**Bionic hand with powered wrist and test socket**

**Who and why**
- Clinics and research groups that fit below-elbow amputees and try out muscle control on them.
- Each is ordered for one wearer, with a socket to that person's limb. Right hands only, 50 a year.

**What it must do**
- Each finger moves on its own. The thumb bends, and swings round to face the fingers.
- A finger closes fully in 1.2 s, unloaded.
- The wrist turns by motor, half a turn in 2 s, without an end stop.
- The closed fist carries 6.8 kg by a handle, and a grip holds when the current is off.
- Each fingertip presses with 5 N for as long as needed. A straight finger pushes a button with 5 N.
- A knock on the back of a fingertip does no harm.
- It reads eight muscle channels, shows them live on a nearby computer without a cable, and lets the wearer feel what the thumb touches.
- One switch stops every movement.

**Limits**
- Hand: at most 210 mm from wrist face to middle fingertip, and 100 mm across the knuckles.
- Elbow to fingertip: at most 480 mm.
- Whole device with battery: at most 1.3 kg.
- 7.4 V supply; 8 hours at an average of 2 W; charged by USB-C.
- No path from the mains to the skin; charging supply to IEC 60601-1.
- Indoor use, with sweat and the odd splash.

**Must fit**
- A limb 64 mm across and 68 mm over the elbow's condyles, which lie 110 mm from its end.
- The usual prosthetic quick-disconnect wrist: 40 mm body, and on the hand's side a 34 mm spigot, 8 mm long, with four radial M3 threads.

The designer's answer:

**What the load does to a hand**

The 6.8 kg handle is 67 N. Shared by four fingers it is 17 N each. At the far end of a 38.6 mm base segment that makes 0.65 N m on each knuckle, held with the current off. With the forearm level, the handle hangs 82 mm in front of the wrist face. It brings 67 N x 196 mm = 13 N m to the socket's flange, which is the worst case for the arm. With the palm turned sideways the handle lies 22 mm off the wrist's axis, so turning it takes 1.5 N m.

**Where six motors go**

Four fingers and two thumb movements need six drives. A motor in each finger would make the finger as thick as a thumb with its drive inside, 26 mm, and would flex eleven leads across every knuckle. So the four finger drives lie side by side in the palm. Their housings are 16 mm wide, at knuckles at least 20.5 mm apart. The thumb's rotation drive lies across the heel of the palm. That leaves no room there for the sixth, which sits inside the thumb. All six drives are alike.

**Holding without current**

The 12 mm gear motor gives 0.143 N m at 1 A. A spur or bevel stage of about 6:1 would reach 0.8 N m and be quick, but the handle would drive it back. It would need a brake in every finger, or about 0.8 A per motor for as long as the load is carried.

A single-start worm on a 20-tooth wheel holds by itself. Its lead angle is atan(0.6/7.4) = 4.6°, a slope of 0.081. Thread friction and the drag of the worm's bushes together exceed that from a friction of about 0.042, and greased bronze has about 0.08. The price is efficiency: 0.143 x 20 x 33% = 0.94 N m. I rate the joint at 0.8 N m, with 1.4 N m for the end of a grip. Free speed is 337/20 = 17 rpm, so 90° takes 0.9 s.

The worm is case-hardened steel and the wheel phosphor bronze. The bronze teeth are 0.12 mm thicker than standard, and the steel thread is thinner by as much and by 0.08 mm of backlash. At 0.8 N m the thrust is 0.8/0.006 = 133 N. A bronze bush at each end takes it on its face, one for each direction, at about 13 MPa. The worm slides on the motor's flatted shaft, so the thrust stays off the gearhead's shaft.

Two 1.5 mm brass pins tie each wheel to its link. They shear at about 5.7 N m, four times the peak, so that an overloaded digit loses two cheap pins and keeps its teeth. Whether the teeth bear the 5.7/0.006 = 950 N of that moment has still to be worked out.

**A finger that grips stiffly and gives to a knock**

One motor has to bend two joints. A tendon would need a return spring and a way to keep its tension. I use a crossed four-bar: ground link 9.5 mm, base bone 38.6, coupler 9.1, follower 36.5. As the knuckle goes from 0 to 90°, the middle joint goes from 10.5° to 101°.

A grip pulls the coupler pin against the end of a slot in the follower, so the linkage is rigid. A knock on the fingertip's back moves the pin 5.5 mm along the slot against a spring, and the tip of a straight finger folds by 46°. The spring presses with 21 N on a lever of 4.7 mm. Pushing a button acts 15 mm off the joint, so the finger yields at 21 x 4.7/15 = 6.6 N.

Because the tip turns faster than the knuckle, its effective lever reaches about 137 mm. The lasting fingertip force is therefore 0.8/0.137 = 5.8 N at the worst angle.

The fingers' bones are 7075 aluminium, milled and anodised, with silicone moulded over them. Knuckles and middle joints turn on hardened pins in bronze bushes.

**A wrist without an end stop**

A coiled cable across the wrist would need an end stop. A slip ring with eight circuits of 3 A does not. Three circuits a pole pass 9 A, against the 8.5 A of a closing fist, five motors at 1.7 A each. That peak lasts half a second; all six motors at their lasting 1 A draw 6 A.

The 28 mm motor gives 1.7 N m at 20 rpm, enough for the 1.5 N m above, and its ball lock holds without current. It turns a hollow spindle in two 6805 bearings, 13 mm apart at their centres. The front one sees 67 x 104.5/13 = 540 N, well inside a static rating near 2.9 kN. Rotator, motor and wrist board stand in line in a 114 mm tube, which keeps the arm slim.

**Holding on to the limb**

A plain cup would slide off under 6.8 kg. The socket's two wings close in behind the condyles, and a 20 mm strap shuts them. Eight pairs of stainless electrodes and a reference line it, on a bought flexible band. The decoder board, with its 915 MHz radio, sits in a housing on one side of the socket and the battery in one on the other.

**Power, wiring and the skin**

Two cells of 2.2 Ah give 7.4 x 2.2 = 16.3 Wh. All seven drives at their rating draw 7.2 A with the boards, behind an 8 A time-lag fuse; the pack allows 11 A. The switch works a transistor that cuts every drive.

The charger is not isolated. So the device is charged off the arm, from an adapter to IEC 60601-1, and a plug in the charger switches the drives off. The amplifier has protective resistors in all 17 electrode lines.

The leads of the hand's six motors plug into the hand board under the back cover. The thumb's leads leave it through a duct and cross to the palm in a braid, under a rubber bellows. A force sensor lies under the thumb's pad, and a vibration motor on the tube passes the touch on.

**How fifty a year are made**

Every socket differs, and the shells are hollow, with posts, ribs and cradles. Sintered PA12 suits them all without tools. The load-bearing metal parts repeat, 300 drive housings a year, and are mostly milled or turned; the flat followers are laser-cut from spring strip. Skins, bellows and palm pad are soft and repeat too, so they earn moulds. The wheel needs a hob of the worm's own size.

**Putting it together and getting back in**

Each finger is built with its drive as a module and stands on three M3 screws. The thumb goes in first, then the hand board, the finger modules, the knuckle band and the back cover. To change a finger, the cover and band come off, its plug is pulled and three screws are undone. The thumb's two drives are slower to reach: the bellows is glued, and has to be peeled off.

**Check against the brief**

- Separate fingers, opposing thumb: met; the thumb swings 90° and bends 75°.
- Finger closing: met, 0.9 s in a free stroke.
- Wrist: met, half a turn in 1.5 s, endless.
- 6.8 kg: drives, pins and bearings carry it by the figures above. The nylon palm is estimated at 15 to 20 MPa, with the fingers' base bones sagging 3 to 5 mm. To be tested, with the hold of the socket's wings and strap on the limb.
- Grip without current: met at a greased friction of 0.08; whether it creeps when shaken is to be tested.
- Fingertip force: met, 5.8 N. Button: met, 6.6 N.
- Knock: a straight finger's tip folds 46°; to be tested with blows.
- Eight channels: met. Live display: open, as it needs a matching 915 MHz receiver at the computer, which isn't part of the device and has still to be chosen and tried with it.
- Touch feedback: only the thumb feels. Whether the wearer notices the vibration through tube and socket is to be tested.
- One stop switch: met. The worms hold without current, so a stopped hand stays closed on what it holds. That can trap someone's fingers, so each finger's worm can be turned back without power. A 3 mm key, flatted like the motor's shaft, is to come with each hand, but isn't among the model's parts yet. It goes into the worm through a hole in the front of the hood, and five turns open a closed finger. The worm that swings the thumb needs the key too, but lies under the bellows: an opening there that lets the key in and shuts again has still to be worked out. Whether the gearheads yield to the key, and the thumb then swings clear of what it holds, has to be tested.
- Hand size: met, 187 mm long and about 90 mm across the knuckles.
- Elbow to fingertip: met, 430 mm.
- Mass: not shown yet. The model comes to 1.05 kg by estimate, which leaves 0.25 kg for the larger cells, their box and the converter below; their mass has to be worked out, and the whole weighed.
- 8 hours at 2 W: missed. It is 8.1 h on paper, with no margin for ageing or for the charge left when the hand stops closing at 6.6 V, so it will fall short. The pack needs larger cells, in a larger box; their size has to be worked out from a discharge to 6.6 V.
- USB-C: met. Mains safety: missed, because it depends on charging off the arm, and nothing stops a wearer from charging on the arm. An isolating converter to IEC 60601-1 must go in ahead of the charger. Its type and its room beside the larger cells have to be worked out, and the insulation tested. The adapter to IEC 60601-1 has still to be chosen, too.
- Sweat and splashes: the battery has a gasket and the spindle a lip seal. The palm and the decoder's housing have no seal, so their boards need a coat of lacquer. Open vents in the tube would let water onto the wrist board, so a membrane that lets air out lies over them in a shallow recess. The window for the outside leads sits under a cover with open sides, so it has to be filled round its leads with silicone sealant, which is cut away for repairs. To be tested, with the board's heat, and with the hoods' key holes, through which a splash can reach the greased worms.
- Limb and quick-disconnect: met, at the sizes given.

The model that follows doesn't yet have the key, its way to the thumb's worm, the larger cells, the isolating converter, the sealant or the lacquer. All six must be in before its release.

design.py (build123d, millimetres) builds the pieces and their assembly, and ends with product, the parts list, where each made piece names the folder of its shop programs. Its other words: bodies: what moves as one, the first standing still; joins: how the copies of a body hold; joints: a tree, each at 0 in the pose drawn; flexible: thin and springy; stops: copies that meet at the end of a range; loops: pins that close a linkage; couples: gears, screws, belts and cables; springs: their two ends; order: each copy with the way it comes from, and how far; show: about six seconds of the product at work; stands: false if it is held, hung or bolted down; mounted: what a wall, door or bench holds; slings: cloth or cord fast to two bodies; carries: the load of its use; yearly: how many are made in a year; spec: the ratings, loads, sizes and flows of such a product; drives: what moves each axis; tools: tool points with their payload; harnesses: wires and cables with their ends, holds and runs, cut to length. Part 1 of 3:

FILE: design.py
"""Bionic right hand with six worm drives, on a powered wrist rotator and a below-elbow test socket."""
import math
from functools import cache

from build123d import *


# Arm frame: X along the forearm to the fingers, Y to the thumb, Z out of the back of the hand; origin on the wrist tube's face.
AXIS_HEIGHT = 72.4
ARM = Pos(0, 0, AXIS_HEIGHT) * Rot(0, 0, -90)
RUN = 0.03  # a pin's running hole is reamed so much over
PRESS = 0.02  # a seat in metal is so much under its pin or ring
LIGHT_PRESS = 0.01  # the same for a 2 mm pin in a narrow eye
BOND = 0.02  # play of a journal or pin, for the retaining compound
SLIP = 0.04  # play of a spigot
GAP = 0.2  # room beside a printed face

# Worm drive, six alike. Origin on the joint's axis (Y); the motor lies toward -X, the worm toward +Z
MODULE, TEETH, SHIFT, PRESSURE_ANGLE, BACKLASH = 0.6, 20, 0.5, 20, 0.08
TOOTH_BIAS = 0.12  # the bronze teeth are so much thicker, and the steel thread thinner
WORM_PITCH_D, WORM_HALF, WORM_HUB_D, WORM_BORE, JOURNAL_D, JOURNAL_L = 7.4, 4, 5.8, 3.1, 4.5, 2.3
WORM_KEY_END, WORM_KEY_HOLE = -1, 3.6  # a key, flatted like the motor's shaft, goes in from the front and turns a finger back without power
WORM_LEAD = math.pi * MODULE
LEAD_ANGLE = math.degrees(math.atan(MODULE / WORM_PITCH_D))
WORM_D, WORM_ROOT_D = WORM_PITCH_D + 2 * MODULE, WORM_PITCH_D - 2.5 * MODULE
WHEEL_MEAN_D = MODULE * (TEETH + 2 * SHIFT)
WORM_Z = (WORM_PITCH_D + WHEEL_MEAN_D) / 2
# The wheel fills the slot of its link, and the bushes' flanges centre the link in the housing: it strays 0.08 from under the worm at most
LUG_W, LUG_GAP, LUG_R, SIDE_PLAY = 11.6, 5, 5.6, 0.1
WHEEL_W, THROAT_D, WHEEL_D = LUG_GAP - 0.06, WHEEL_MEAN_D + 2 * MODULE, WHEEL_MEAN_D + 3 * MODULE
# Two brass pins, pushed in by hand and bonded, tie the wheel to its link. They shear at 5.7 N m, four times the peak,
# so that an overloaded digit gives way before its teeth do (46 N on one straight fingertip, 150 N hooked on one base bone)
DRIVE_PIN_D, DRIVE_PIN_L, DRIVE_PIN_HOLE, DRIVE_PIN_R, DRIVE_PIN_ANGLES = 1.5, 11, 1.55, 3.7, (-45, 135)
AXLE_D, PIN_D, BUSH_D, BUSH_L, BUSH_FLANGE = 3, 2, 4, 3.5, (5.6, 0.4)
BUSH_CLOSING = 0.015  # its seat closes a pivot bush's bore by so much
PIN_SEAT = 1.97  # a pin is pressed into nylon
# The worm runs in two bronze bushes, whose faces take its thrust; their drag helps to lock the grip.
# The shim under the rear bush is picked from 0.2 to 0.4, in steps of 0.025, for an end play of 0.04 to 0.08
FRONT_BUSH, REAR_BUSH, END_PLAY = (7, 3), (9.5, 2.3), 0.06  # seat and length
SHIM_BORE, SHIM_D, SHIM_T = 6.4, 9.3, 0.3
FRONT_SEAT_X, REAR_SEAT_X = 5, -9
REAR_FACE_X = REAR_SEAT_X - SHIM_T
BUSHES = {"pivot": (AXLE_D + RUN + BUSH_CLOSING, BUSH_D + PRESS, BUSH_L), "front": (JOURNAL_D + PRESS, FRONT_BUSH[0] + PRESS, FRONT_BUSH[1]),
          "rear": (JOURNAL_D, REAR_BUSH[0] - RUN, REAR_BUSH[1])}  # bore, outside, length
BUSH_RELIEF = 0.6  # the front bush's nose clears the unreamed end of its seat
HOUSING_W, HOUSING_SLOT, HOUSING_CHAMFER = 16, LUG_W + 2 * BUSH_FLANGE[1] + SIDE_PLAY, 5
HOUSING_REAR, HOUSING_BLOCK, HOUSING_FRONT = -14.5, -8.5, 9.5
HOUSING_BOTTOM, HOUSING_CEILING, HOUSING_TOP = -4, 5.5, 16.4
HOUSING_BROW_X, HOUSING_BROW, NOSE_R = -4, 15, 2.7
WINDOW_TOP, SLOT_CORNER, WORM_ROOM_D = 6.6, 1.6, 8.8
HEEL_END, HEEL_W, HEEL_TOP, HEEL_ROOT = -22.5, 7, 0.4, 2.6  # the heel takes the joint's moment into the palm
FEET, FOOT_D, FOOT_THREAD, FOOT_HOLE, FOOT_GRIP = [(-11.5, -4.8), (-11.5, 4.8), (-19.7, 0)], 3, 5.4, 7.4, 2
MOTOR_D, MOTOR_L, GEARHEAD_L, MOTOR_FLATS = 12, 34, 12.4, 11
MOTOR_NOSE_D, MOTOR_THREAD, MOTOR_TAP = 10, 2.5, 3.7
MOTOR_SHAFT_D, MOTOR_SHAFT_FLAT, MOTOR_SHAFT_END = 3, 1, -5
MOTOR_GAP = 0.2  # the motor's shoulder stays free: its nose is tightened on the rear bush, and clamps it on the housing's step

# Finger: a crossed four-bar of ground link, base bone, coupler (in the end bone) and follower
GROUND_LINK, BASE_LINK, COUPLER, FOLLOWER = 9.5, 38.6, 9.1, 36.5
COUPLER_ANGLE, FINGER_TRAVEL = 30, 90
FOLLOWER_T, FOLLOWER_W, FOLLOWER_EYE, FOLLOWER_HEAD, FOLLOWER_SLOT = 1.2, 2.6, 2.2, 3.9, 2.1
# A grip pulls the coupler pin against the end of the follower's slot. A knock pushes it back, with the slider, on the spring round the follower, and the
# fingertip folds. The spring's 21 N hold a straight finger against 6.7 N along it, so that it presses buttons
SPRING_D, SPRING_WIRE, SPRING_COILS, SPRING_FREE, SPRING_FITTED = 6, 0.9, 8, 20.4, 16.5
SPRING_SEAT, SPRING_SHOULDER, FOLD_TRAVEL = 9.2, 5.4, 5.5
SLIDER_W, SLIDER_EYE, SLIDER_COLLAR, SLIDER_BACK = 3.6, 2, 1.2, FOLLOWER - SPRING_SEAT - SPRING_FITTED
GUARD_R, GUARD_W, GUARD_T, GUARD_ANGLES = 8.2, 10.2, 0.8, (220, 335)
TONGUE_W, TONGUE_R, COUPLER_R, SLIDER_SLOT, SPRING_SLOT = 7.5, 3.2, 2.6, SLIDER_W + 2 * GAP, SPRING_D + 3 * GAP
FOLD_ROOM, FOLD_ROOM_END = [(-6, -3), (1.1, -2.5), (3.2, 3.2)], 14.7  # where each step of the end bone's pocket starts, and its roof
FORK_W, FORK_R, BONE_FILLET = TONGUE_W + 2 * BUSH_FLANGE[1] + SIDE_PLAY, 3.6, 2.2
WEB_START, WEB_END, WEB_FLOOR = GUARD_R - GUARD_T + GAP, 16, -3.8
SKIN_START, SKIN_RING_END, SKIN_KEYS, SKIN_KEY_D = 13.2, 16.1, [(20.5, -0.8), (25.5, -0.4)], 2.5
# Skin rows: x, half width, bottom, top, fullness. The base skin ends in two ribs.
BASE_SKIN = [(SKIN_START, 8.8, -8.2, 9.2, 2.8), (19, 8.6, -8.2, 8.6, 2.7), (29, 7.2, -7.6, 7, 2.6), (31, 7.1, -7.4, 6.6, 2.6), (33.2, 7.8, -7.4, 7.9, 2.7),
             (35.6, 7.1, -7, 6.2, 2.9), (38.8, 8, -6.6, 7.2, 3), (41.5, 7.6, -5.8, 6.2, 3), (43.6, 7, -4, 4, 3), (44.5, 6.2, -2.4, 2.4, 3)]
END_SKIN = [(4, 7.4, -7.4, 7.2, 2.7), (7, 7.9, -7.8, 7.7, 2.7), (17, 7.9, -7.8, 7.4, 2.7), (27, 7.8, -7.8, 7, 2.7), (36, 7.7, -9.4, 4.8, 2.6), (43, 7.4, -10.4, 2.4, 2.4)]
SHORT_SKIN = [(4, 7.2, -7.4, 7.2, 2.7), (7, 7.5, -7.8, 7.6, 2.7), (14, 7.4, -7.8, 7.3, 2.7), (21, 7.3, -7.7, 6.8, 2.7), (28, 7.2, -8.8, 5, 2.6), (34, 7, -9.6, 3, 2.4)]
TIP_DOME, TIP_BEND = 7, 15
FINGERS = {"index": (98, 31.5, 4.3, 5.5, -3, 10), "middle": (100, 11, 8.5, 2, -1, 17), "ring": (96, -10.5, 5, -3, 0, 11), "little": (91.5, -31.5, -0.5, -4, 2, 10)}

THUMB_AXIS, THUMB_TURN, THUMB_TURN_RANGE = (42, 23, -13), 99, (10, 100)
THUMB_LINK, THUMB_OFFSET = 28, 8
THUMB_NOTCH, THUMB_SLOT_ENDS, THUMB_SLOT_CORNER = [(8.2, 0), (11.4, 0), (13, LUG_W / 2)], (8.8, 7.5), 2.1
THUMB_BEND, THUMB_BEND_RANGE = 57, (15, 90)
THUMB_LEAN = math.degrees(math.atan2(THUMB_OFFSET, THUMB_LINK))
# Rows run from the root toward the tip
THUMB_ROWS = [(-14.6, 8.4, -3.5, 7, 3), (-12.5, 9.7, -6, 15, 3.4), (-8, 10.1, -7, 17.4, 3.6), (4, 10.2, -7.8, 18.2, (3.4, 5)), (20, 10.2, -8, 18.4, (3.4, 5)),
              (33, 9.6, -4.5, 18.2, 2.8), (46, 9.2, -2.5, 18, 2.6), (51, 9.2, -2.8, 17.4, 2.6), (56, 9.2, -3.2, 15.8, 2.5)]
THUMB_SKIN = [(56, 9.6, -3.6, 16.2, 2.5), (62, 9.5, -4.2, 13.8, 2.4), (67, 9, -4.4, 11.6, 2.3)]
THUMB_SPLIT, THUMB_DOME, THUMB_CABLE = 3, 8, (-9, 10.2, -1)
DUCT_D, DUCT_L, DUCT_BUSH_BORE, DUCT_BUSH_L, TIE_BRIDGE = 3.8, 12, 3, 5, Pos(55, 9.6, -4)
TOUCH_X, TOUCH_Z, TOUCH_D, TOUCH_L, TOUCH_LEADS = -63, -1, 6, 3, 2.4  # the sensor's face lies under the pad's silicone, in the path of the pinch
TOUCH_SEAT, TOUCH_PLACE = TOUCH_D + 0.3, Pos(TOUCH_X, 0, TOUCH_Z)

# The gaiter's rows run along the thumb base, from inside the palm to inside the thumb
GAITER_ROWS = [(-19, 13, -8, 3, 4), (-13, 14.6, -10.6, 10, 5), (-9, 15, -11.4, 14.8, 5), (-2, 15, -11.8, 17.2, 4.5), (10, 15, -11.8, 17.6, 4.2),
               (25.5, 15.6, -11.8, 17.4, 4.2), (28, 16, -8.6, 16.8, 3.8), (33, 15.4, -7.8, 14.6, 3.8), (35.5, 12.6, -6.2, 11, 3.4), (37, 8, -3, 5, 2.6)]
GAITER_Y, GAITER_T, GAITER_FLANGE = -5, 0.9, 1.3
# Its three folds open as the thumb swings out and back, so that the rubber bends and doesn't stretch
FOLDS, FOLD_X, FOLD_PITCH, FOLD_DEPTH, FOLD_SIDE, FOLD_BACK = 3, 12.2, 3.9, 10, 7.5, 1.5

# Palm rows: x, half width, bottom, top, fullness above and below. The back slopes toward the little finger by PALM_ROLL.
PALM_ROWS = [(14, 21.5, -21.5, 21.5, (2, 2)), (22, 24, -21.5, 22.2, (2.1, 2.1)), (35, 32, -18.5, 25.6, (2.3, 2.6)), (45, 38.2, -14, 27.2, (2.7, 3.2)),
             (64, 40.6, -9.4, 28.6, (3.2, 4)), (82, 43.2, -9.2, 28.2, (3.6, 4.5)), (92, 43.6, -9, 27.2, (3.7, 4.5)), (106, 43.2, -8.6, 24.6, (3.5, 4.5))]
PALM_ROLL, PALM_WALL, CHASSIS_WALL, PARTING_Z = 4, 1.3, 2.4, 2
# The ball of the hand is solid up to BALL_TOP: it carries the fingers' load past the thumb's opening
BALL_ROWS = [(23, 8, -17, -13, 2.4), (30, 19, -21, -7, 3), (41, 25, -21.8, -5, 3.4), (50, 25, -21.4, -5, 3.4), (55, 22, -17, -6, 2.8), (58, 17, -11, -8, 2.4)]
BALL_Y, BALL_TOP, PALM_FLOOR, PALM_RIBS, RIB_W = -1.5, -9.6, -4.5, (-5.5, -14.5, -24.5), 3.4
LIP_X, LIP_BOTTOM = -LUG_R - 0.3, -11  # a lip under each housing meets the finger's wheel guard
COVER_EDGE = [(89, -50), (92.5, -36), (96, -22), (99.5, -4), (101, 13), (100, 28), (96, 50)]
HOOD_ROWS = [(-7, 11.3, -5, 17.4, 3.1), (4.6, 11.1, -5, 16.8, 3), (6.4, 11.5, -5, 17.1, 2.9), (8.5, 12.4, -5, 17.9, 2.9), (10.8, 12, -4.8, 17.3, 2.8), (12.4, 10.4, -3.5, 15, 2.6)]  # each ends in a rolled cuff
COVER_ROUND, DIMPLE, DIMPLE_R, DIMPLE_DEPTH = 0.9, Pos(35, -11.5, 23.9) * Rot(17, -14, 0), 9, 0.5
COVER_POSTS = [(27, 21.6), (70, -20.4), (77.5, 0.4)]
POST_D, POST_TOP, POST_FLARES = 5.4, 2, (19, 21.5)
COLLAR_X, COLLAR_L, COLLAR_D, COLLAR_SCREW_R = 14, 8, 38, 20.8
PAD_SLOPE, PAD_ORIGIN, PAD_T = 3, (58.5, 0, -11.4), 1.2
PAD_OUTLINE = [(0, -26), (0, -1), (7.4, 6), (7.4, 26), (14, 26), (14, -13), (6.5, -20), (6.5, -26)]
BOARD_T = 1.2
HAND_BOARD_Z = 5
HAND_BOARD = [(24, -17), (29.5, -21.5), (61, -21.5), (66.5, -16), (73, -16), (73, 26), (32.5, 26), (31, 18.5), (24, 18.5)]
HAND_BOARD_HOLES = [(27.5, -13.5), (27.5, 14.5), (58.5, -17.8), (69.8, 22.8)]

# Wrist; angles are taken from the top toward the thumb
TUBE_L, TUBE_FRONT_D, TUBE_REAR_D, TUBE_WALL = 110, 60, 54.4, 1.9
TUBE_WAIST = (-55, 56.4)  # x and diameter: the tube flares toward the hand
FLANGE_D, FLANGE_T, FLANGE_BOLT_R = 70, 4, 31.2
FLANGE_ANGLES = [22.5 + 45 * k for k in range(8)]
RIM_SCREW_X, RIM_SCREW_R = -6, 29.5
RIM_ANGLES = [-43 + 72 * k for k in range(5)]
VENT_X, VENT_STEP, VENT_PITCH, VENT_D, VENT_ANGLE = -93, 4, 9, 1.6, -25
VENT_PATCH, VENT_SEAT_R = (15, 32, 0.3), 26.9  # the membrane over the vents, and the radius of its seat in the tube
ROTATOR_FACE, ROTATOR_FLANGE_D, ROTATOR_FLANGE_END = -0.5, 55, -10
ROTATOR_WAIST_D, ROTATOR_WAIST_END, ROTATOR_D, ROTATOR_END = 42, -33, 49, -44
WRIST_BEARING = (25, 37, 7)  # 6805
WRIST_SEAT_X, WRIST_SPAN, ROTATOR_BORE = -6, 13, 33
WRIST_SEAT_END = WRIST_SEAT_X - WRIST_SPAN - WRIST_BEARING[2]
SPINDLE_FRONT, SPINDLE_HEAD_D, SPINDLE_BORE, SPINDLE_FLOOR = 7, 28, 19.5, -25
SPINDLE_REAR, SPINDLE_NOSE_D, SPINDLE_END, SPINDLE_WIRE_R = -30, 11, -41, 7.6
CLIP_GROOVE_D, CLIP_GROOVE_W, CLIP_T = 23.9, 1.3, 1.2  # DIN 471, 25
SEAL_W, SLIP_T, SLIP_GAP, ROTATOR_RELIEF = 4, 4, 0.3, 37.4  # the rear bearing slides through the relief to its seat
SLIP_ROTOR_X = SPINDLE_REAR - SLIP_T
SLIP_STATOR_X = SLIP_ROTOR_X - SLIP_GAP - SLIP_T  # the stator is screwed to a rim of the motor plate, the rotor to the spindle's shoulder
ROTOR_SCREWS, STATOR_SCREWS = [(120, 7.5), (240, 7.5)], [(0, 16.7), (110, 16.7), (250, 16.7)]  # angle, radius
PLATE_T, PLATE_BOLT_R, PLATE_WIRE_R = 3, 21.4, 16
WRIST_MOTOR_D, WRIST_MOTOR_L, WRIST_PILOT_D, WRIST_BOLT_R, WRIST_SHAFT_D = 28, 40, 16, 11, 6
STANDOFF_L, PLATE_FLOOR, PLATE_RIM_BORE = 50, ROTATOR_END + 1.5, 29.4
DIAGONALS = [45, 135, 225, 315]
COUPLING_D, COUPLING_SPLIT, COUPLING_SPIGOT_D, COUPLING_SCREW_X = 40, 11, 34, 3.8  # eight-contact quick-disconnect
COUPLING_ANGLES = [60, 180, 300]
WRIST_BOARD_X, WRIST_BOARD_W, WRIST_BOARD_D = ROTATOR_END - PLATE_T - STANDOFF_L, 39, 50
HOME_X, HOME_ANGLE, HOME_R = -16, 270, 13.5
KEY_W, KEY_TOP = 2, 4  # DIN 6885, for a shaft of 6
# Blocks on the tube: x, angle, radius of their pad, length, width, height, and where their two screws stand
SWITCH_BLOCK = (-66, -57, 28.6, 17, 27, 8, [(0, -11), (0, 11)])
INLET_BLOCK = (-98.5, 57, 27.8, 15, 22, 18, [(4, -7.4), (4, 7.4)])
BUZZER_BLOCK = (-64, 95, 28.8, 22, 15, 8, [(-8, -4.9), (-8, 4.9)])
INLET_RIBS, TRIM_RIB_W, TRIM_RIB_H, BUZZER_RIDGE = (-2.5, 5.2), 1.4, 0.9, 2
SWITCH, SWITCH_TRAVEL, BUZZER_D, BUZZER_T = (4.4, 8.6, 4.7), 2, 10, 3.4

# Socket frame: the arm frame rolled; the limb lies a little toward the body
SOCKET_ROLL, SOCKET_SHIFT, BRIM_ROLL = 25, 1, 22
SOCKET = Rot(SOCKET_ROLL, 0, 0)
SOCKET_X = -TUBE_L - FLANGE_T
SOCKET_R, SOCKET_WALL, SOCKET_FLOOR, SOCKET_CUP, SOCKET_BRIM = 35, 3, -131, -142, -165
# The trim line: x, z, roll. Its two wings close in above and behind the elbow's condyles, and the arm hangs on them
BRIM = [(SOCKET_BRIM, 26, BRIM_ROLL), (-171, 17, BRIM_ROLL), (-184, 12.5, 18), (-200, 10, 10), (-216, 11, 4), (-232, 19, 0), (-246, 22, 0), (-258, 16, 0), (-264, 2, 0), (-259, -14, 0), (-248, -24, 0), (-243, -40, 0)]
CONDYLES, WING_END = (-243, 34), (-268, 23.5)  # x and inner radius
STRAP_X, STRAP_W, STRAP_T, KEEPER_ANGLES = -208, 20, 1.5, (105, 255)  # the strap shuts the wings, and is opened to get in
BAND_X, BAND_W, BAND_T, TAIL_ANGLE, TAIL_X = -153, 20, 0.4, 4, -127
BAND_LOOP = [(1, 35.17), (6, 38.4), (14, 45), (27, 47.6), (41.8, 44.2), (51.2, 37.2)]
LOOP_W, LOOP_RIBS, LOOP_RIB = 26, (0.3, 0.335, 0.47, 0.505), (1, 20, 0.3)  # shares of the loop's length; a rib's width, length and height
ELECTRODE_ANGLES, REFERENCE_ANGLE = [22.5 + 45 * k for k in range(8)], 180  # eight pairs, and the body's reference over the ulna
ELECTRODE_D, ELECTRODE_H, ELECTRODE_STUD, ELECTRODE_PITCH = 7.6, 1, 3, 10
ELECTRODE_SAG = ELECTRODE_D ** 2 / (8 * (SOCKET_R - SOCKET_WALL - BAND_T))  # a flat head rests on the curved band by its rim
PACK, PACK_X, LINER_T, BATTERY_PAD = (52, 34, 22), -2.6, 0.5, (44, 26, 3)
BATTERY_BOX, BATTERY_ANGLE, BATTERY_AT = (72, 38.4, 17.2), 56, (-160, 12, 36)
BATTERY_FEET = [(x, y) for x in (18, -20) for y in (-1, 12)]
GASKET_T, LID_STOP, LID_STOP_D = 3, 2.4, 4.2  # the lid's four collars stop it at 20% squeeze
BATTERY_LID_H, CHARGER = 8.3, (40, 6, 12)  # the cells have room to swell by 8%
CHARGE_LAMP_X, CHARGE_LAMP_D = -11.5, 1.8
DECODER_BOX, DECODER_AT = (48, 39, 10.6), (-163, 0.5, 34.6)
DECODER_HOLES, DECODER_POST = [(12, -13.5), (-12, 13.5)], 1.4
BOX_WALL, BOX_CORNER, LID_GRIP = 1.6, 3.2, 5
AERIAL_L, AERIAL_STUD, AERIALS = 26, 4.4, [(10, 7.4, 24), (-11, 7, 0), (-16.2, 4.4, -7)]  # x, height on the cover, outward lean

# Sockets on the boards, and their nets from pin 1 on
HAND_SOCKETS = [(41.7, 18.2, 270), (41.7, 3.2, 270), (41.7, -11.8, 270), (36.3, -13.7, 90), (36.3, 1.3, 90), (36.3, 17.3, 90)]  # x, y, turn
AERIAL_SOCKETS = [(8.4, -4.4), (-10.6, -9.2), (-16, -9.2)]
HAND_NETS = [*["VBAT", "GND"] * 3, "TO_HAND", "FROM_HAND"]
PACK_NETS, SWITCH_NETS = ["PACK", "GND", "CHARGING"], ["FEED", "ENABLE", "GND"]
EMG_NETS, HOME_NETS = ["V_EMG", "GND", "FROM_EMG", "TO_EMG"], ["+3V3", "GND", "HOME"]
DECODER_NETS = ["VBAT", *EMG_NETS[1:], "COMMAND", "REPLY"]


def motor_nets(n):
    """A hand motor has two leads and two contacts a phase; the wrist's has one."""
    return [*(f"{phase}{n}" for phase in ("UUVVWW" if n <= len(HAND_SOCKETS) else "UVW")), "GND", "+3V3", f"HA{n}", f"HB{n}", f"HC{n}"]


def polar(r, angle):
    return r * math.cos(math.radians(angle)), r * math.sin(math.radians(angle))


def radial(x, angle, r):
    """A place on the forearm at that angle and radius; its Z points outward, its X along the arm."""
    return Rot(-angle, 0, 0) * Pos(x, 0, r)


def axial(x, angle=0, r=0, way=1):
    """A place on the forearm whose Z points toward the hand (way 1) or the elbow (way -1)."""
    return radial(x, angle, r) * Rot(0, 90 * way, 0)


def across(x, z, y=0):
    """A place on a joint's pin, whose Z lies along Y."""
    return Pos(x, y, z) * Rot(-90, 0, 0)


def rod(d, length, place=Location(), start=0):
    """A round bar along the Z of a place."""
    return Solid.make_cylinder(d / 2, length).moved(place * Pos(0, 0, start))


def block(x0, x1, y0, y1, z0, z1, place=Location()):
    return Solid.make_box(x1 - x0, y1 - y0, z1 - z0).moved(place * Pos(x0, y0, z0))


def cut(*shapes):
    add(list(shapes), mode=Mode.SUBTRACT)


def turned(profile, axis=Axis.Z):
    """A solid of revolution from (diameter, position along the axis)."""
    with BuildPart() as part:
        with BuildSketch(Plane.XZ):
            with BuildLine():
                Polyline([(d / 2, s) if axis == Axis.Z else (s, d / 2) for d, s in profile], close=True)
            make_face()
        revolve(axis=axis)
    return part.part


def slab(points, width, corner=0):
    """A side outline (x, z), drawn out evenly to both sides."""
    with BuildPart() as part:
        with BuildSketch(Plane.XZ) as outline:
            with BuildLine():
                Polyline(points, close=True)
            make_face()
            if corner:
                fillet(outline.vertices(), corner)
        extrude(amount=width / 2, both=True)
    return part.part


def oval(x, half, bottom, top, above, below, mid):
    """A section across X; a fullness of 2 is an ellipse, one of 4 nearly square."""
    points = []
    for k in range(24):
        c, s = polar(1, 15 * k - 82.5)
        n = above if s > 0 else below
        r = (abs(c) ** n + abs(s) ** n) ** (-1 / n)
        points.append(Vector(x, half * r * c, mid + (top - mid if s > 0 else mid - bottom) * r * s))
    return Wire([Edge.make_spline(points, periodic=True, parameters=list(range(25)))])


def even(rows, count):
    """Rows at even steps, on curves that pass through the given ones and never overshoot them."""
    steps = [math.hypot(b[0] - a[0], max(abs(v - u) for u, v in zip(a[1:4], b[1:4]))) for a, b in zip(rows, rows[1:])]
    rates = [[(v - u) / h for u, v in zip(a, b)] for a, b, h in zip(rows, rows[1:], steps)]
    slopes = [rates[0], *([2 * p * q / (p + q) if p * q > 0 else 0 for p, q in zip(a, b)] for a, b in zip(rates, rates[1:])), rates[-1]]
    out = []
    for i in range(count):
        s, k = i * sum(steps) / (count - 1), 0
        while k < len(steps) - 1 and s > steps[k]:
            s, k = s - steps[k], k + 1
        t, h = s / steps[k], steps[k]
        out.append([(1 + 2 * t) * (1 - t) ** 2 * a + t * (1 - t) ** 2 * h * p + t * t * (3 - 2 * t) * b + t * t * (t - 1) * h * q
                    for a, b, p, q in zip(rows[k], rows[k + 1], slopes[k], slopes[k + 1])])
    return out


def body(rows, wall=0, dome=0, mid=None, count=16):
    """A smooth solid along X through rows; with wall, the room inside it; dome rounds the far end."""
    rows = [(*r[:4], *(r[4] if isinstance(r[4], tuple) else (r[4], r[4])), (r[2] + r[3]) / 2 if mid is None else mid) for r in rows]
    rows = [(x, half - wall, bottom + wall, top - wall, *rest) for x, half, bottom, top, *rest in rows]
    if dome:
        x, half, bottom, top, above, below, middle = rows[-1]
        for angle in (20, 40, 58, 72, 82):
            f, out = polar(1, angle)
            z = middle - dome * out * math.tan(math.radians(TIP_BEND))
            rows.append((x + dome * out, half * f, z + (bottom - middle) * f, z + (top - middle) * f, 2 + (above - 2) * f, 2 + (below - 2) * f, z))
    return Solid.make_loft([oval(*r) for r in even(rows, count)])


# Places of the links


def knuckle(finger):
    x, y, z, fan, roll, _ = FINGERS[finger]
    return Pos(x, y, z) * Rot(0, 0, fan) * Rot(roll, 0, 0)


def middle_joint_angle(flexion):
    """How far the follower bends the middle joint at that flexion of the knuckle."""
    x, z = polar(GROUND_LINK, flexion)
    span = math.hypot(BASE_LINK - x, z)
    opening = math.acos((span ** 2 + COUPLER ** 2 - FOLLOWER ** 2) / (2 * span * COUPLER))
    return 180 + math.degrees(math.atan2(z, BASE_LINK - x) - opening) - COUPLER_ANGLE


def base_link(finger):
    return knuckle(finger) * Rot(0, FINGERS[finger][5], 0)


def end_link(finger):
    return base_link(finger) * Pos(BASE_LINK, 0, 0) * Rot(0, middle_joint_angle(FINGERS[finger][5]), 0)


def follower_link(finger):
    eye = (knuckle(finger).inverse() * end_link(finger) * across(*COUPLER_PIN)).position
    return knuckle(finger) * Pos(GROUND_LINK, 0, 0) * Rot(0, math.degrees(math.atan2(-eye.Z, eye.X - GROUND_LINK)), 0)


COUPLER_PIN, DRIVE_PINS = polar(COUPLER, -COUPLER_ANGLE), [polar(DRIVE_PIN_R, -angle) for angle in DRIVE_PIN_ANGLES]
THUMB_ROTATOR = Pos(*THUMB_AXIS) * Rot(0, 0, 90)
THUMB_BASE = THUMB_ROTATOR * Rot(0, THUMB_TURN, 0)
THUMB_FORK = Pos(THUMB_LINK, -THUMB_OFFSET, 0) * Rot(0, 0, 180 - THUMB_LEAN) * Rot(90, 0, 0)  # the second fork, on the thumb base
THUMB = THUMB_BASE * THUMB_FORK * Rot(0, -THUMB_BEND, 0)
DRIVES = {**{f: (knuckle(f), FINGERS[f][5]) for f in FINGERS}, "thumb rotation": (THUMB_ROTATOR, THUMB_TURN), "thumb flexion": (THUMB, THUMB_BEND)}
PAD = Pos(*PAD_ORIGIN) * Rot(PALM_ROLL, 0, 0) * Rot(0, -PAD_SLOPE, 0)
BATTERY = SOCKET * Rot(-BATTERY_ANGLE, 0, 0) * Pos(*BATTERY_AT)
DECODER = SOCKET * Rot(90, 0, 0) * Pos(*DECODER_AT)
LIMB = SOCKET * Pos(0, SOCKET_SHIFT, 0)


def on_worm(x):
    """A place on the worm's axis in a housing; its Z points away from the motor."""
    return Pos(x, 0, WORM_Z) * Rot(0, 90, 0)


def worm_place(drive):
    """Turned so that its thread stands in the gap at the top of the wheel."""
    housing, angle = DRIVES[drive]
    return housing * on_worm(0) * Rot(0, 0, 180 - TEETH * (angle + 90))


def wheel_place(drive):
    housing, angle = DRIVES[drive]
    return housing * Rot(0, angle, 0)


# Worm drive


def housing_side():
    """The side outline of a drive housing, from its rear foot round the nose."""
    return [(HOUSING_REAR, HOUSING_BOTTOM), (5, HOUSING_BOTTOM), (GROUND_LINK + 1, -NOSE_R), (GROUND_LINK + NOSE_R, -1), (GROUND_LINK + NOSE_R, 1.5),
            (HOUSING_FRONT + 1.5, HOUSING_CEILING), (HOUSING_FRONT, HOUSING_BROW - 1), (HOUSING_FRONT - 1, HOUSING_BROW), (HOUSING_BROW_X, HOUSING_TOP), (HOUSING_REAR, HOUSING_TOP)]


def make_drive_housing():
    with BuildPart() as housing:
        with BuildSketch(Plane.XZ):
            Polygon(*housing_side(), (HOUSING_REAR, HEEL_TOP), (HEEL_END, HEEL_TOP), (HEEL_END, HOUSING_BOTTOM), align=None)
        extrude(amount=HOUSING_W / 2, both=True)
        with BuildSketch(Plane.YZ.offset(HEEL_END)) as section:
            with Locations((0, HOUSING_BOTTOM)):
                Rectangle(HOUSING_W, HOUSING_TOP - HOUSING_BOTTOM, align=(Align.CENTER, Align.MIN))
            chamfer(section.vertices().group_by(Axis.Y)[-1], HOUSING_CHAMFER)
        extrude(amount=GROUND_LINK + NOSE_R - HEEL_END, mode=Mode.INTERSECT)
        with BuildSketch(Plane.XY.offset(HOUSING_BOTTOM)):
            with Locations(*[(HOUSING_REAR - 10, side * (HEEL_W / 2 + 10)) for side in (1, -1)]):
                RectangleRounded(20, 20, HEEL_ROOT)
        extrude(amount=HEEL_TOP - HOUSING_BOTTOM, mode=Mode.SUBTRACT)
        # Slot for the link, and the window through which the wheel reaches the worm
        for end, top in ((20, HOUSING_CEILING), (FRONT_SEAT_X, WINDOW_TOP)):
            with BuildSketch(Plane.XY.offset(HOUSING_BOTTOM)):
                with Locations((HOUSING_BLOCK, 0)):
                    RectangleRounded(end - HOUSING_BLOCK, HOUSING_SLOT, SLOT_CORNER, align=(Align.MIN, Align.CENTER))
            extrude(amount=top - HOUSING_BOTTOM, mode=Mode.SUBTRACT)
        # Motor thread M10 x 0.5, rear seat, room for the worm, front seat, and a hole to push the bush out
        thread_end, floor = HOUSING_REAR + MOTOR_TAP, FRONT_SEAT_X + FRONT_BUSH[1]
        cut(turned([(0, HOUSING_REAR), (MOTOR_NOSE_D, HOUSING_REAR), (MOTOR_NOSE_D, thread_end), (REAR_BUSH[0], thread_end), (REAR_BUSH[0], REAR_SEAT_X),
                    (WORM_ROOM_D, REAR_SEAT_X), (WORM_ROOM_D, FRONT_SEAT_X), (FRONT_BUSH[0], FRONT_SEAT_X), (FRONT_BUSH[0], floor), (5, floor), (5, 14), (0, 14)]).moved(on_worm(0)))
        cut(rod(AXLE_D - PRESS, 20, across(0, 0, -10)), rod(PIN_D - PRESS, 20, across(GROUND_LINK, 0, -10)))
        for foot in FEET:
            cut(rod(FOOT_D, FOOT_THREAD, Pos(*foot, HOUSING_BOTTOM)), rod(2.5, FOOT_HOLE, Pos(*foot, HOUSING_BOTTOM)))  # M3
    return housing.part


def housing_room(place, below=0, front=GROUND_LINK + NOSE_R + GAP):
    """The room that a drive housing takes in a printed piece."""
    with BuildPart() as room:
        with BuildSketch(Plane.YZ.offset(HOUSING_REAR - GAP)) as section:
            with Locations((0, HOUSING_BOTTOM - below)):
                Rectangle(HOUSING_W + 2 * GAP, HOUSING_TOP - HOUSING_BOTTOM + GAP + below, align=(Align.CENTER, Align.MIN))
            chamfer(section.vertices().group_by(Axis.Y)[-1], HOUSING_CHAMFER)
        extrude(amount=front - HOUSING_REAR + GAP)
    return room.part.moved(place)


def heel_room(place, top=HOUSING_TOP):
    """The room that a drive housing's heel takes in a printed piece."""
    half, end, root = HEEL_W / 2 + GAP, HEEL_END - GAP, HOUSING_REAR - HEEL_ROOT
    side = [(end, -half), (root, -half), (HOUSING_REAR, -half - HEEL_ROOT)]
    with BuildPart() as room:
        with BuildSketch(Plane.XY.offset(HOUSING_BOTTOM)):
            Polygon(*side, *[(x, -y) for x, y in side[::-1]], align=None)
        extrude(amount=top - HOUSING_BOTTOM)
    return room.part.moved(place)


def worm_groove(d):
    """The width of the worm's groove at a diameter."""
    return WORM_LEAD / 2 + TOOTH_BIAS + BACKLASH + (d - WORM_PITCH_D) * math.tan(math.radians(PRESSURE_ANGLE))


def worm_profile(stock=0):
    """The outside from the front end back, with that much stock on the journals and their shoulders."""
    front, rear, journal = FRONT_SEAT_X - END_PLAY / 2 + stock, REAR_FACE_X + END_PLAY / 2 - stock, JOURNAL_D - RUN + 2 * stock
    nose, tail = FRONT_SEAT_X + JOURNAL_L, REAR_FACE_X - JOURNAL_L
    return [(journal - 0.6, nose), (journal, nose - 0.3), (journal, front), (WORM_HUB_D, front), (WORM_HUB_D, WORM_HALF), (WORM_D, WORM_HALF),
            (WORM_D, -WORM_HALF), (WORM_HUB_D, -WORM_HALF), (WORM_HUB_D, rear), (journal, rear), (journal, tail + 0.3), (journal - 0.6, tail)]


def shaft_section(play, start, end):
    """A length of the motor's flatted shaft."""
    return rod(MOTOR_SHAFT_D + play, end - start, start=start) - block(MOTOR_SHAFT_FLAT + play / 2, 3, -3, 3, start, end)


def make_worm():
    """It slides on the flat of the motor's shaft, so that no thrust reaches the gearhead."""
    outside = worm_profile()
    nose, tail = outside[0][1], outside[-1][1]
    with BuildPart() as worm:
        add(turned([(0, nose), *outside, (0, tail)]))
        outer = WORM_D + 0.2
        groove = Face(Wire.make_polygon([(d / 2, 0, side * worm_groove(d) / 2) for d, side in ((WORM_ROOT_D, -1), (outer, -1), (outer, 1), (WORM_ROOT_D, 1))]))
        one_turn = Solid.sweep(groove, Wire([Edge.make_helix(WORM_LEAD, WORM_LEAD, WORM_PITCH_D / 2)]), is_frenet=True)
        for k in range(-3, 3):
            cut(one_turn.moved(Pos(0, 0, k * WORM_LEAD) * Rot(0, 0, 180)))
        cut(shaft_section(SLIP, tail, WORM_KEY_END), rod(WORM_BORE, nose - WORM_KEY_END, start=WORM_KEY_END))  # the key takes the flat in front of the shaft
    return worm.part


def throat(z):
    """How far the teeth's profile is shifted outward at that place across the wheel: they wrap round the worm."""
    aside = min(abs(z - WHEEL_W / 2), WHEEL_W / 2 - 0.6)
    return SHIFT * MODULE + WORM_D / 2 - math.sqrt((WORM_D / 2) ** 2 - aside ** 2)


def wheel_rim():
    """The hollow rim of the blank, from one face to the other."""
    half = [(WHEEL_D, 0), (WHEEL_D, 1), (THROAT_D, 2)]
    return half + [(d, WHEEL_W - z) for d, z in half[::-1]]


def tooth_gap(z):
    """The section of the first gap between the wheel's teeth."""
    pitch_r, pressure = MODULE * TEETH / 2, math.radians(PRESSURE_ANGLE)
    base_r, root_r, tip_r = pitch_r * math.cos(pressure), pitch_r - 1.25 * MODULE + throat(z), WHEEL_D / 2 + 0.1
    tooth = WORM_LEAD / 2 + TOOTH_BIAS + 2 * throat(z) * math.tan(pressure)
    middle = 180 / TEETH + math.degrees((z - WHEEL_W / 2) * math.tan(math.radians(LEAD_ANGLE)) / pitch_r)

    def half_gap(r):
        roll = math.acos(min(base_r / r, 1))
        return 180 / TEETH - math.degrees(tooth / (2 * pitch_r) + math.tan(pressure) - pressure - math.tan(roll) + roll)

    foot_r = max(base_r, root_r + 0.1)
    left, right = ([Vector(*polar(r, middle + side * half_gap(r)), z) for r in (root_r, foot_r, (foot_r + tip_r) / 2, tip_r)] for side in (-1, 1))
    return Wire([Edge.make_line(right[0], left[0]), Edge.make_line(*left[:2]), Edge.make_three_point_arc(*left[1:]),
                 Edge.make_line(left[-1], right[-1]), Edge.make_three_point_arc(*right[:0:-1]), Edge.make_line(right[1], right[0])])


def make_worm_wheel():
    """Throated, and of hard-drawn bronze, which beds in on the polished worm and doesn't scuff."""
    with BuildPart() as wheel:
        add(turned([(0, 0), *wheel_rim(), (0, WHEEL_W)]))
        gap = Solid.make_loft([tooth_gap((WHEEL_W + 0.2) * k / 6 - 0.1) for k in range(7)])
        with PolarLocations(0, TEETH):
            cut(gap)
        cut(rod(AXLE_D + RUN, WHEEL_W), *[rod(DRIVE_PIN_HOLE, WHEEL_W, Pos(*polar(DRIVE_PIN_R, angle))) for angle in DRIVE_PIN_ANGLES])
    return wheel.part


def bush_profile(kind):
    """The outside, from its chamfered end."""
    _, outside, length = BUSHES[kind]
    relief = BUSH_RELIEF * (kind == "front")
    nose = [(outside - 0.4, length), (outside - 0.4, length - relief)] if relief else [(outside - 0.3, length)]
    tail = [(outside, BUSH_FLANGE[1]), BUSH_FLANGE, (BUSH_FLANGE[0], 0)] if kind == "pivot" else [(outside, 0)]
    return [*nose, (outside, length - relief - 0.3), *tail]


def plain_bush(kind):
    bore, _, length = BUSHES[kind]
    with BuildPart() as bush:
        add(turned([(bore, 0), (bore, length), *bush_profile(kind)]))
    return bush.part


def make_pivot_bush():
    return plain_bush("pivot")


def make_front_bush():
    return plain_bush("front")


def make_rear_bush():
    return plain_bush("rear")


def make_worm_shim():
    with BuildPart() as shim:
        with BuildSketch():
            Circle(SHIM_D / 2)
            Circle(SHIM_BORE / 2, mode=Mode.SUBTRACT)
        extrude(amount=SHIM_T)
    return shim.part


def make_drive_pin():
    with BuildPart() as pin:
        Cylinder(DRIVE_PIN_D / 2, DRIVE_PIN_L)
    return pin.part


def make_gear_motor():
    """Three-stage gearhead with spanner flats and its output bearing in the threaded nose; motor; cap with the Hall sensors."""
    lip = REAR_FACE_X - REAR_BUSH[1] - HOUSING_REAR
    with BuildPart() as motor:
        add(turned([(0, -MOTOR_L), (MOTOR_D - 3, -MOTOR_L), (MOTOR_D - 2, 0.5 - MOTOR_L), (MOTOR_D - 2, 1.6 - MOTOR_L), (MOTOR_D, 1.6 - MOTOR_L), (MOTOR_D, -GEARHEAD_L), (MOTOR_D - 0.6, 0.2 - GEARHEAD_L),
                    (MOTOR_D, 0.4 - GEARHEAD_L), (MOTOR_D, -MOTOR_GAP), (MOTOR_NOSE_D, -MOTOR_GAP), (MOTOR_NOSE_D, MOTOR_THREAD), (9.2, MOTOR_THREAD), (9.2, lip), (7, lip), (7, MOTOR_THREAD), (0, MOTOR_THREAD)]))
        cut(rod(MOTOR_SHAFT_D + 0.06, 10, start=-5), rod(6.2, 1.2, start=-5))
        cut(*[block(-5, 5, MOTOR_FLATS / 2, 8, -6, -2, Rot(0, 0, turn)) for turn in (0, 180)])
    return motor.part


def make_motor_shaft():
    carrier, flat = HOUSING_REAR - 4.9, HOUSING_REAR + MOTOR_THREAD
    with BuildPart() as shaft:
        add([rod(6, 1, start=carrier), rod(MOTOR_SHAFT_D, flat - carrier, start=carrier), shaft_section(0, flat, MOTOR_SHAFT_END)])
    return shaft.part


# Fingers


def base_bone_side():
    """The arms pass under the follower's ground pin, which is their stop when the finger is straight."""
    stop = -PIN_D / 2 - GAP
    with BuildSketch() as side:
        with BuildLine():
            lug = CenterArc((0, 0), LUG_R, 40, 230)
            Polyline(lug @ 1, (WEB_END + 1, -LUG_R), (BASE_LINK - 8, -FORK_R), (BASE_LINK, -FORK_R))
            eye = CenterArc((BASE_LINK, 0), FORK_R, 270, 180)
            Polyline(eye @ 1, (SKIN_START + 2, FORK_R), (GROUND_LINK + 2.2, stop), (GROUND_LINK - 1, stop), lug @ 0)
        make_face()
        fillet(side.vertices().filter_by_position(Axis.X, LUG_R, WEB_END), BONE_FILLET)
    return side.face()


@cache
def base_bone_blank():
    """Two lugs on the wheel, a web, and two cheeks that carry the middle joint"""
    with BuildPart() as bone:
        extrude(Plane.XZ * base_bone_side(), LUG_W / 2, both=True)
        with BuildSketch():
            with Locations((WEB_START, 0)):
                RectangleRounded(20, LUG_GAP, SLOT_CORNER, align=(Align.MAX, Align.CENTER))
            with Locations((WEB_END, 0)):
                RectangleRounded(BASE_LINK, FORK_W, BONE_FILLET, align=(Align.MIN, Align.CENTER))
        extrude(amount=10, both=True, mode=Mode.SUBTRACT)
        cut(*[rod(SKIN_KEY_D, 14, across(*key, -7)) for key in SKIN_KEYS])  # the silicone keys through these holes
    return bone.part


def base_slots():
    """The follower's tunnel from the root; its slot and the fork of the middle joint, both open to the palm side."""
    return [slab([(WEB_START, WEB_FLOOR), (SKIN_RING_END, WEB_FLOOR), (SKIN_RING_END, 5.6), (SKIN_START, 7.2), (WEB_START, 7.2)], SPRING_SLOT),
            slab([(SKIN_RING_END, -12), (BASE_LINK, -12), (BASE_LINK, 2.3), (26, 2.3), (SKIN_RING_END, 5.6)], SPRING_SLOT),
            slab([(BASE_LINK - 10.5, -12), (BASE_LINK + 10, -12), (BASE_LINK + 10, 4), (BASE_LINK - 4, 4), (BASE_LINK - 10.5, -4)], FORK_W)]


def make_base_bone():
    with BuildPart() as bone:
        add(base_bone_blank())
        with BuildSketch(Plane.XY.offset(WEB_FLOOR)):
            with Locations((WEB_START - SLOT_CORNER, 0)):
                RectangleRounded(WEB_END, SPRING_SLOT, SLOT_CORNER, align=(Align.MIN, Align.CENTER))
        extrude(amount=10, mode=Mode.SUBTRACT)
        cut(rod(BUSH_D, 14, across(0, 0, -7)), *[rod(DRIVE_PIN_HOLE, 14, across(*pin, -7)) for pin in DRIVE_PINS])
        cut(rod(AXLE_D + BOND, 14, across(BASE_LINK, 0, -7)))  # the middle pin slides in by hand and is bonded: the skinned fork bears no press
    return bone.part


def make_wheel_guard():
    """A drum that turns with the finger and shuts the wheel in on the palm side; it is bonded round the lugs, and its tongue lies in their slot"""
    tongue = LUG_GAP - GAP
    with BuildPart() as guard:
        with BuildSketch(Plane.XZ):
            Circle(GUARD_R)
            Polygon((0, 0), *[polar(2 * GUARD_R, angle) for angle in (GUARD_ANGLES[0], 270, GUARD_ANGLES[1])], align=None, mode=Mode.INTERSECT)
        extrude(amount=GUARD_W / 2, both=True)
        for y in (tongue / 2, -tongue / 2 - 4):
            cut(rod(2 * LUG_R, 4, across(0, 0, y)), block(0, 10, y, y + 4, -LUG_R, 0), block(4.4, 10, y, y + 4, -10, 0))
        add(tray(2 * (GUARD_R - GUARD_T), tongue, 20, SLOT_CORNER, start=-10) + block(-10, 5, -10, 10, -10, 10), mode=Mode.INTERSECT)
        cut(rod(2 * (GUARD_R - GUARD_T), LUG_GAP + 2 * GAP, across(0, 0, -LUG_GAP / 2 - GAP)))
    return guard.part


@cache
def base_skin_form():
    return body(BASE_SKIN, count=40)


def base_skin_pin():
    """The shaft that carries the bone in the mould leaves the way to the middle joint's pin."""
    return rod(AXLE_D + GAP, 20, across(BASE_LINK, 0, -10))


def make_base_skin():
    with BuildPart() as skin:
        add(base_skin_form())
        cut(base_bone_blank())
        cut(*base_slots(), base_skin_pin())
    return skin.part


def end_skin_root():
    """What is kept free of silicone at the root of the end segment, so that it folds past the base segment."""
    return slab([(0, 12), (4.6, 12), (4.6, 5.9), (6.6, 3.2), (7.6, 0), (12.6, -3.4), (15.4, -4.2), (16, -12), (0, -12)], 24)


def end_bone_side(short):
    """The tongue on the middle pin, the boss of the coupler pin, and a blade with the fingertip's bend"""
    rows = SHORT_SKIN if short else END_SKIN
    bend, tip, top = rows[3][0], rows[-1][0] + 1, FOLD_ROOM[-1][1] + 1
    drop = (tip - bend) * math.tan(math.radians(TIP_BEND))
    with BuildSketch() as side:
        with BuildLine():
            tongue, boss = CenterArc((0, 0), TONGUE_R, 108, 136), CenterArc(COUPLER_PIN, COUPLER_R, 244, 40)
            Line(tongue @ 1, boss @ 0)
            Polyline(boss @ 1, (16, -5), (bend, -3.2), (tip, -1.7 - drop), (tip, 1.7 - drop), (bend, 2.4), (15, top), (2.8, top), tongue @ 0)
        make_face()
        fillet(side.vertices().filter_by_position(Axis.X, FOLD_ROOM_END, bend), 2 * BONE_FILLET)
        fillet(side.vertices().group_by(Axis.X)[-1], 1.2)
    return side.face()


def end_bone_keys(short):
    """The silicone keys through these holes."""
    bend = (SHORT_SKIN if short else END_SKIN)[3][0]
    return [(bend - 3, -0.4), (bend + 3, -1.1)]


@cache
def end_bone_blank(short):
    with BuildPart() as bone:
        extrude(Plane.XZ * end_bone_side(short), TONGUE_W / 2, both=True)
        cut(*[rod(SKIN_KEY_D, 12, across(*key, -6)) for key in end_bone_keys(short)])
    return bone.part


def end_bone(short):
    with BuildPart() as bone:
        add(end_bone_blank(short))
        for start, roof in FOLD_ROOM:  # room for the slider, and for the follower's head as the tip folds
            with BuildSketch(Plane.XY.offset(roof)):
                with Locations((start, 0)):
                    RectangleRounded(FOLD_ROOM_END - start, SLIDER_SLOT, SLOT_CORNER, align=(Align.MIN, Align.CENTER))
            extrude(amount=-12, mode=Mode.SUBTRACT)
        cut(rod(BUSH_D, 12, across(0, 0, -6)), rod(PIN_D - LIGHT_PRESS, 12, across(*COUPLER_PIN, -6)))
    return bone.part


@cache
def end_skin_form(short):
    return body(SHORT_SKIN if short else END_SKIN, dome=TIP_DOME, count=36) - end_skin_root()


def end_skin(short):
    with BuildPart() as skin:
        add(end_skin_form(short))
        cut(end_bone_blank(short))
    return skin.part


def make_end_bone():
    return end_bone(False)


def make_short_bone():
    return end_bone(True)


def make_end_skin():
    return end_skin(False)


def make_short_skin():
    return end_skin(True)

def make_follower():
    """Its shank is bowed clear of the wheel. The spring goes on over its slotted head, and sits on its shoulders."""
    head, neck, shoulder, slot_start = FOLLOWER_HEAD / 2, FOLLOWER_W / 2, SPRING_SHOULDER / 2, FOLLOWER - FOLD_TRAVEL
    edge = [(SPRING_SEAT - 0.8, shoulder), (SPRING_SEAT, shoulder), (SPRING_SEAT, head), (SPRING_SEAT + 8, head), (SPRING_SEAT + 9.5, neck),
            (slot_start - 1.8, neck), (slot_start, head), (FOLLOWER + 0.4, head)]
    with BuildPart() as follower:
        with BuildSketch():
            Polygon((0, -1.4), (4, -0.8), (7, -0.8), *[(x, -y) for x, y in edge], *edge[::-1], (0, 2), align=None)
            Circle(FOLLOWER_EYE)
            with Locations((edge[-1][0], 0)):
                Circle(head)
            Circle((PIN_D + RUN) / 2, mode=Mode.SUBTRACT)
            with Locations((FOLLOWER - FOLD_TRAVEL / 2, 0)):
                SlotOverall(FOLD_TRAVEL + PIN_D + RUN, FOLLOWER_SLOT, mode=Mode.SUBTRACT)
        extrude(amount=FOLLOWER_T)
    return follower.part


def make_follower_slider():
    """A clevis that straddles the follower from the palm side; its collar and spigot seat the spring."""
    slot, half = FOLLOWER_T / 2 + 0.15, FOLLOWER_W / 2
    with BuildPart() as slider:
        add(rod(SPRING_D - GAP, SLIDER_COLLAR, axial(-SLIDER_BACK)))
        cut(block(-20, 0, -5, 5, half, 5))
        add(rod(SPRING_D - 2 * SPRING_WIRE - GAP, SLIDER_COLLAR, axial(-SLIDER_BACK, way=-1)))
        with BuildSketch(Plane.XZ):
            Polygon((-SLIDER_BACK, half), (-SLIDER_BACK, -SLIDER_EYE), (0, -SLIDER_EYE), (0, half), align=None)
            Circle(SLIDER_EYE)
            Circle((PIN_D + RUN) / 2, mode=Mode.SUBTRACT)
        extrude(amount=SLIDER_W / 2, both=True)
        cut(block(-20, 5, -slot, slot, -half - GAP, 5), block(SLIDER_COLLAR - SLIDER_BACK, 5, -slot, slot, -5, 0))
    return slider.part


def make_follower_spring():
    with BuildPart() as spring:
        with BuildSketch():
            Circle(SPRING_D / 2)
            Circle(SPRING_D / 2 - SPRING_WIRE, mode=Mode.SUBTRACT)
        extrude(amount=SPRING_FITTED)
    return spring.part


# Thumb


def thumb_base_side():
    """The lugs on the rotation wheel, and the notch that passes the ground pin."""
    r, end = LUG_W / 2, THUMB_LINK + LUG_W
    with BuildSketch() as side:
        with BuildLine():
            lug = CenterArc((0, 0), r, 45, 225)
            Polyline(lug @ 1, (end, -r), (end, r), *THUMB_NOTCH[::-1], lug @ 0)
        make_face()
        fillet(side.vertices().filter_by_position(Axis.Y, -GAP, GAP), BONE_FILLET)
    return side.face()


def thumb_base_plan():
    """The same lugs and notch on the flexion wheel, and the neck between the two forks."""
    r = LUG_W / 2
    with BuildSketch() as plan:
        with BuildLine():
            lug = ThreePointArc([(THUMB_FORK * across(*polar(r, angle))).position for angle in (45, 180, 270)])
            chin, *notch = [(THUMB_FORK * across(*point)).position for point in ((12, -r), *THUMB_NOTCH[1::-1])]
            Polyline(lug @ 1, chin, (13.6, -r), (-r - 1, -r), (-r - 1, r), (15, r), *notch, lug @ 0)
        make_face()
        fillet(plan.vertices().filter_by_position(Axis.X, 0, THUMB_LINK - r), BONE_FILLET)
    return plan.face()


def make_thumb_base():
    """Two forks at right angles: one on the rotation wheel, one on the flexion wheel"""
    with BuildPart() as base:
        extrude(thumb_base_plan(), LUG_W, both=True)
        extrude(Plane.XZ * thumb_base_side(), 20, both=True, mode=Mode.INTERSECT)
        cut(tray(20, LUG_GAP, 20, THUMB_SLOT_CORNER, Pos(THUMB_SLOT_ENDS[0] - 10, 0, -10)), block(THUMB_LINK - THUMB_SLOT_ENDS[1], 40, -20, 20, -LUG_GAP / 2, LUG_GAP / 2))
        for fork in (Location(), THUMB_FORK):
            cut(rod(BUSH_D, 14, fork * across(0, 0, -7)), *[rod(DRIVE_PIN_HOLE, 14, fork * across(*pin, -7)) for pin in DRIVE_PINS])
    return base.part


@cache
def thumb_form():
    return body(THUMB_ROWS, mid=3, count=24).moved(Rot(0, 0, 180))


def thumb_tip_core():
    """The silicone keys through its cross hole."""
    end = THUMB_ROWS[-1][0]
    return slab([(2 - end, TOUCH_Z), (-end - 13, TOUCH_Z), (-end - 13, 6.5), (2 - end, 12.5)], 11, 2) - rod(2.5, 14, across(TOUCH_X, 5.8, -7))


@cache
def thumb_bone_blank():
    x, y, z = THUMB_CABLE
    with BuildPart() as bone:
        add(thumb_form())
        add(thumb_tip_core())
        for back, inward in ((0, 0), (DUCT_L, 0), (DUCT_L + 14, 7)):
            with BuildSketch(Plane.YZ.offset(x - back)):
                with Locations((y - 3 - inward, z)):
                    SlotOverall(DUCT_D + 8, DUCT_D + 2)
        loft(ruled=True)
    return bone.part


def make_thumb_bone():
    """The flexion drive slides in from the root"""
    motor_end = HOUSING_REAR - MOTOR_L
    x, y, z = THUMB_CABLE
    with BuildPart() as bone:
        add(thumb_bone_blank())
        cut(block(THUMB_SPLIT, 20, -20, 20, -20, 30), housing_room(Location()), heel_room(Location(), HOUSING_CEILING))
        cut(rod(MOTOR_D + 0.6, MOTOR_L + 1, on_worm(motor_end - 1)), block(motor_end - 5, -24, -4, 4, -0.6, 13.5))
        # The motor's leads turn back under it and leave by a duct on the side
        with BuildSketch(Plane.XY.offset(z)):
            Polygon((HOUSING_REAR - 2, 0), (HOUSING_REAR - 2, y + 0.8), (x - DUCT_L, y + 0.8), (x - DUCT_L - 10, y - 4.2), (x - DUCT_L - 10, 0), align=None)
        extrude(amount=DUCT_D / 2 - 0.1, both=True, mode=Mode.SUBTRACT)
        cut(block(-34, HOUSING_REAR - 2, -4, 6, z - 0.7, 5), rod(DUCT_D, 26, Pos(x - DUCT_L, y, z) * Rot(0, 90, 0)), block(HOUSING_REAR, THUMB_SPLIT, 0, y, z - 1.3, z + 1.3))
        cut(block(HOUSING_BLOCK, 20, -HOUSING_SLOT / 2 - GAP, HOUSING_SLOT / 2 + GAP, -20, 0))
        cut(*foot_holes(Location()), rod(TOUCH_SEAT, TOUCH_L, TOUCH_PLACE), rod(3, 11, TOUCH_PLACE * Pos(0, 0, TOUCH_LEADS) * Rot(0, 90, 0)))
    return bone.part


def make_thumb_cap():
    with BuildPart() as cap:
        add(thumb_form())
        cut(block(-80, THUMB_SPLIT, -20, 20, -20, 30))
        cut(housing_room(Location()) & slab([(x + GAP, z + GAP * (z > 0)) for x, z in housing_side()], 20))
        cut(block(0, 20, -HOUSING_SLOT / 2 - GAP, HOUSING_SLOT / 2 + GAP, -20, 3), rod(PIN_SEAT, 30, across(GROUND_LINK, 0, -15)))
    return cap.part


@cache
def thumb_skin_form():
    return body(THUMB_SKIN, dome=THUMB_DOME, count=24).moved(Rot(0, 0, 180))


def make_thumb_skin():
    with BuildPart() as skin:
        add(thumb_skin_form())
        cut(thumb_tip_core())
    return skin.part


# Palm


def foot_screws(housing):
    return [housing * Pos(*foot, HOUSING_BOTTOM - FOOT_GRIP) * Rot(180, 0, 0) for foot in FEET]


def foot_holes(housing):
    return [hole for screw in foot_screws(housing) for hole in (rod(FOOT_D + 0.3, 3, screw, -2.5), rod(6.2, 25, screw))]


@cache
def palm_form(wall=0):
    return body(PALM_ROWS, wall, mid=0).moved(Rot(PALM_ROLL, 0, 0))


def behind_edge(shift=0):
    """All that lies on the wrist's side of the cover's front edge."""
    with BuildPart() as region:
        with BuildSketch():
            with BuildLine():
                edge = Spline([(x + shift, y) for x, y in COVER_EDGE])
                Polyline(edge @ 1, (0, 50), (0, -50), edge @ 0)
            make_face()
        extrude(amount=50, both=True)
    return region.part


def collar_screws():
    return [radial(COLLAR_X + COLLAR_L / 2, angle, COLLAR_SCREW_R) for angle in DIAGONALS]


def collar_holes():
    return [hole for screw in collar_screws() for hole in (rod(3.3, 6, screw, -5), rod(6.1, 6, screw))]


@cache
def ball_form(wall=0):
    return body([(x + wall * ((x < 25) - (x > 52)), *rest) for x, *rest in BALL_ROWS], wall, count=14).moved(Pos(0, BALL_Y, 0))


def gaiter_form(wall=0):
    first, last = GAITER_ROWS[4:6]
    fold = [(0, 0, 0), (0.14, 0.1, 1), (0.24, 0.88, 1), (0.5, 1, 0), (0.76, 0.88, -1), (0.86, 0.1, -1)]  # share of the pitch and of the depth, and the flank's side
    folds = [(FOLD_X + (k + along) * FOLD_PITCH + flank * wall, (first[1] + last[1]) / 2 + out * FOLD_SIDE, first[2] - out * FOLD_DEPTH, first[3] + out * FOLD_BACK, first[4])
             for k in range(FOLDS + 1) for along, out, flank in fold][:FOLDS * len(fold) + 1]
    rows = [(x + wall * ((x < -8) - (x > 24)), *rest) for x, *rest in GAITER_ROWS]
    return body(rows[:5] + folds + rows[5:], wall, mid=3, count=96).moved(Pos(0, GAITER_Y, 0))
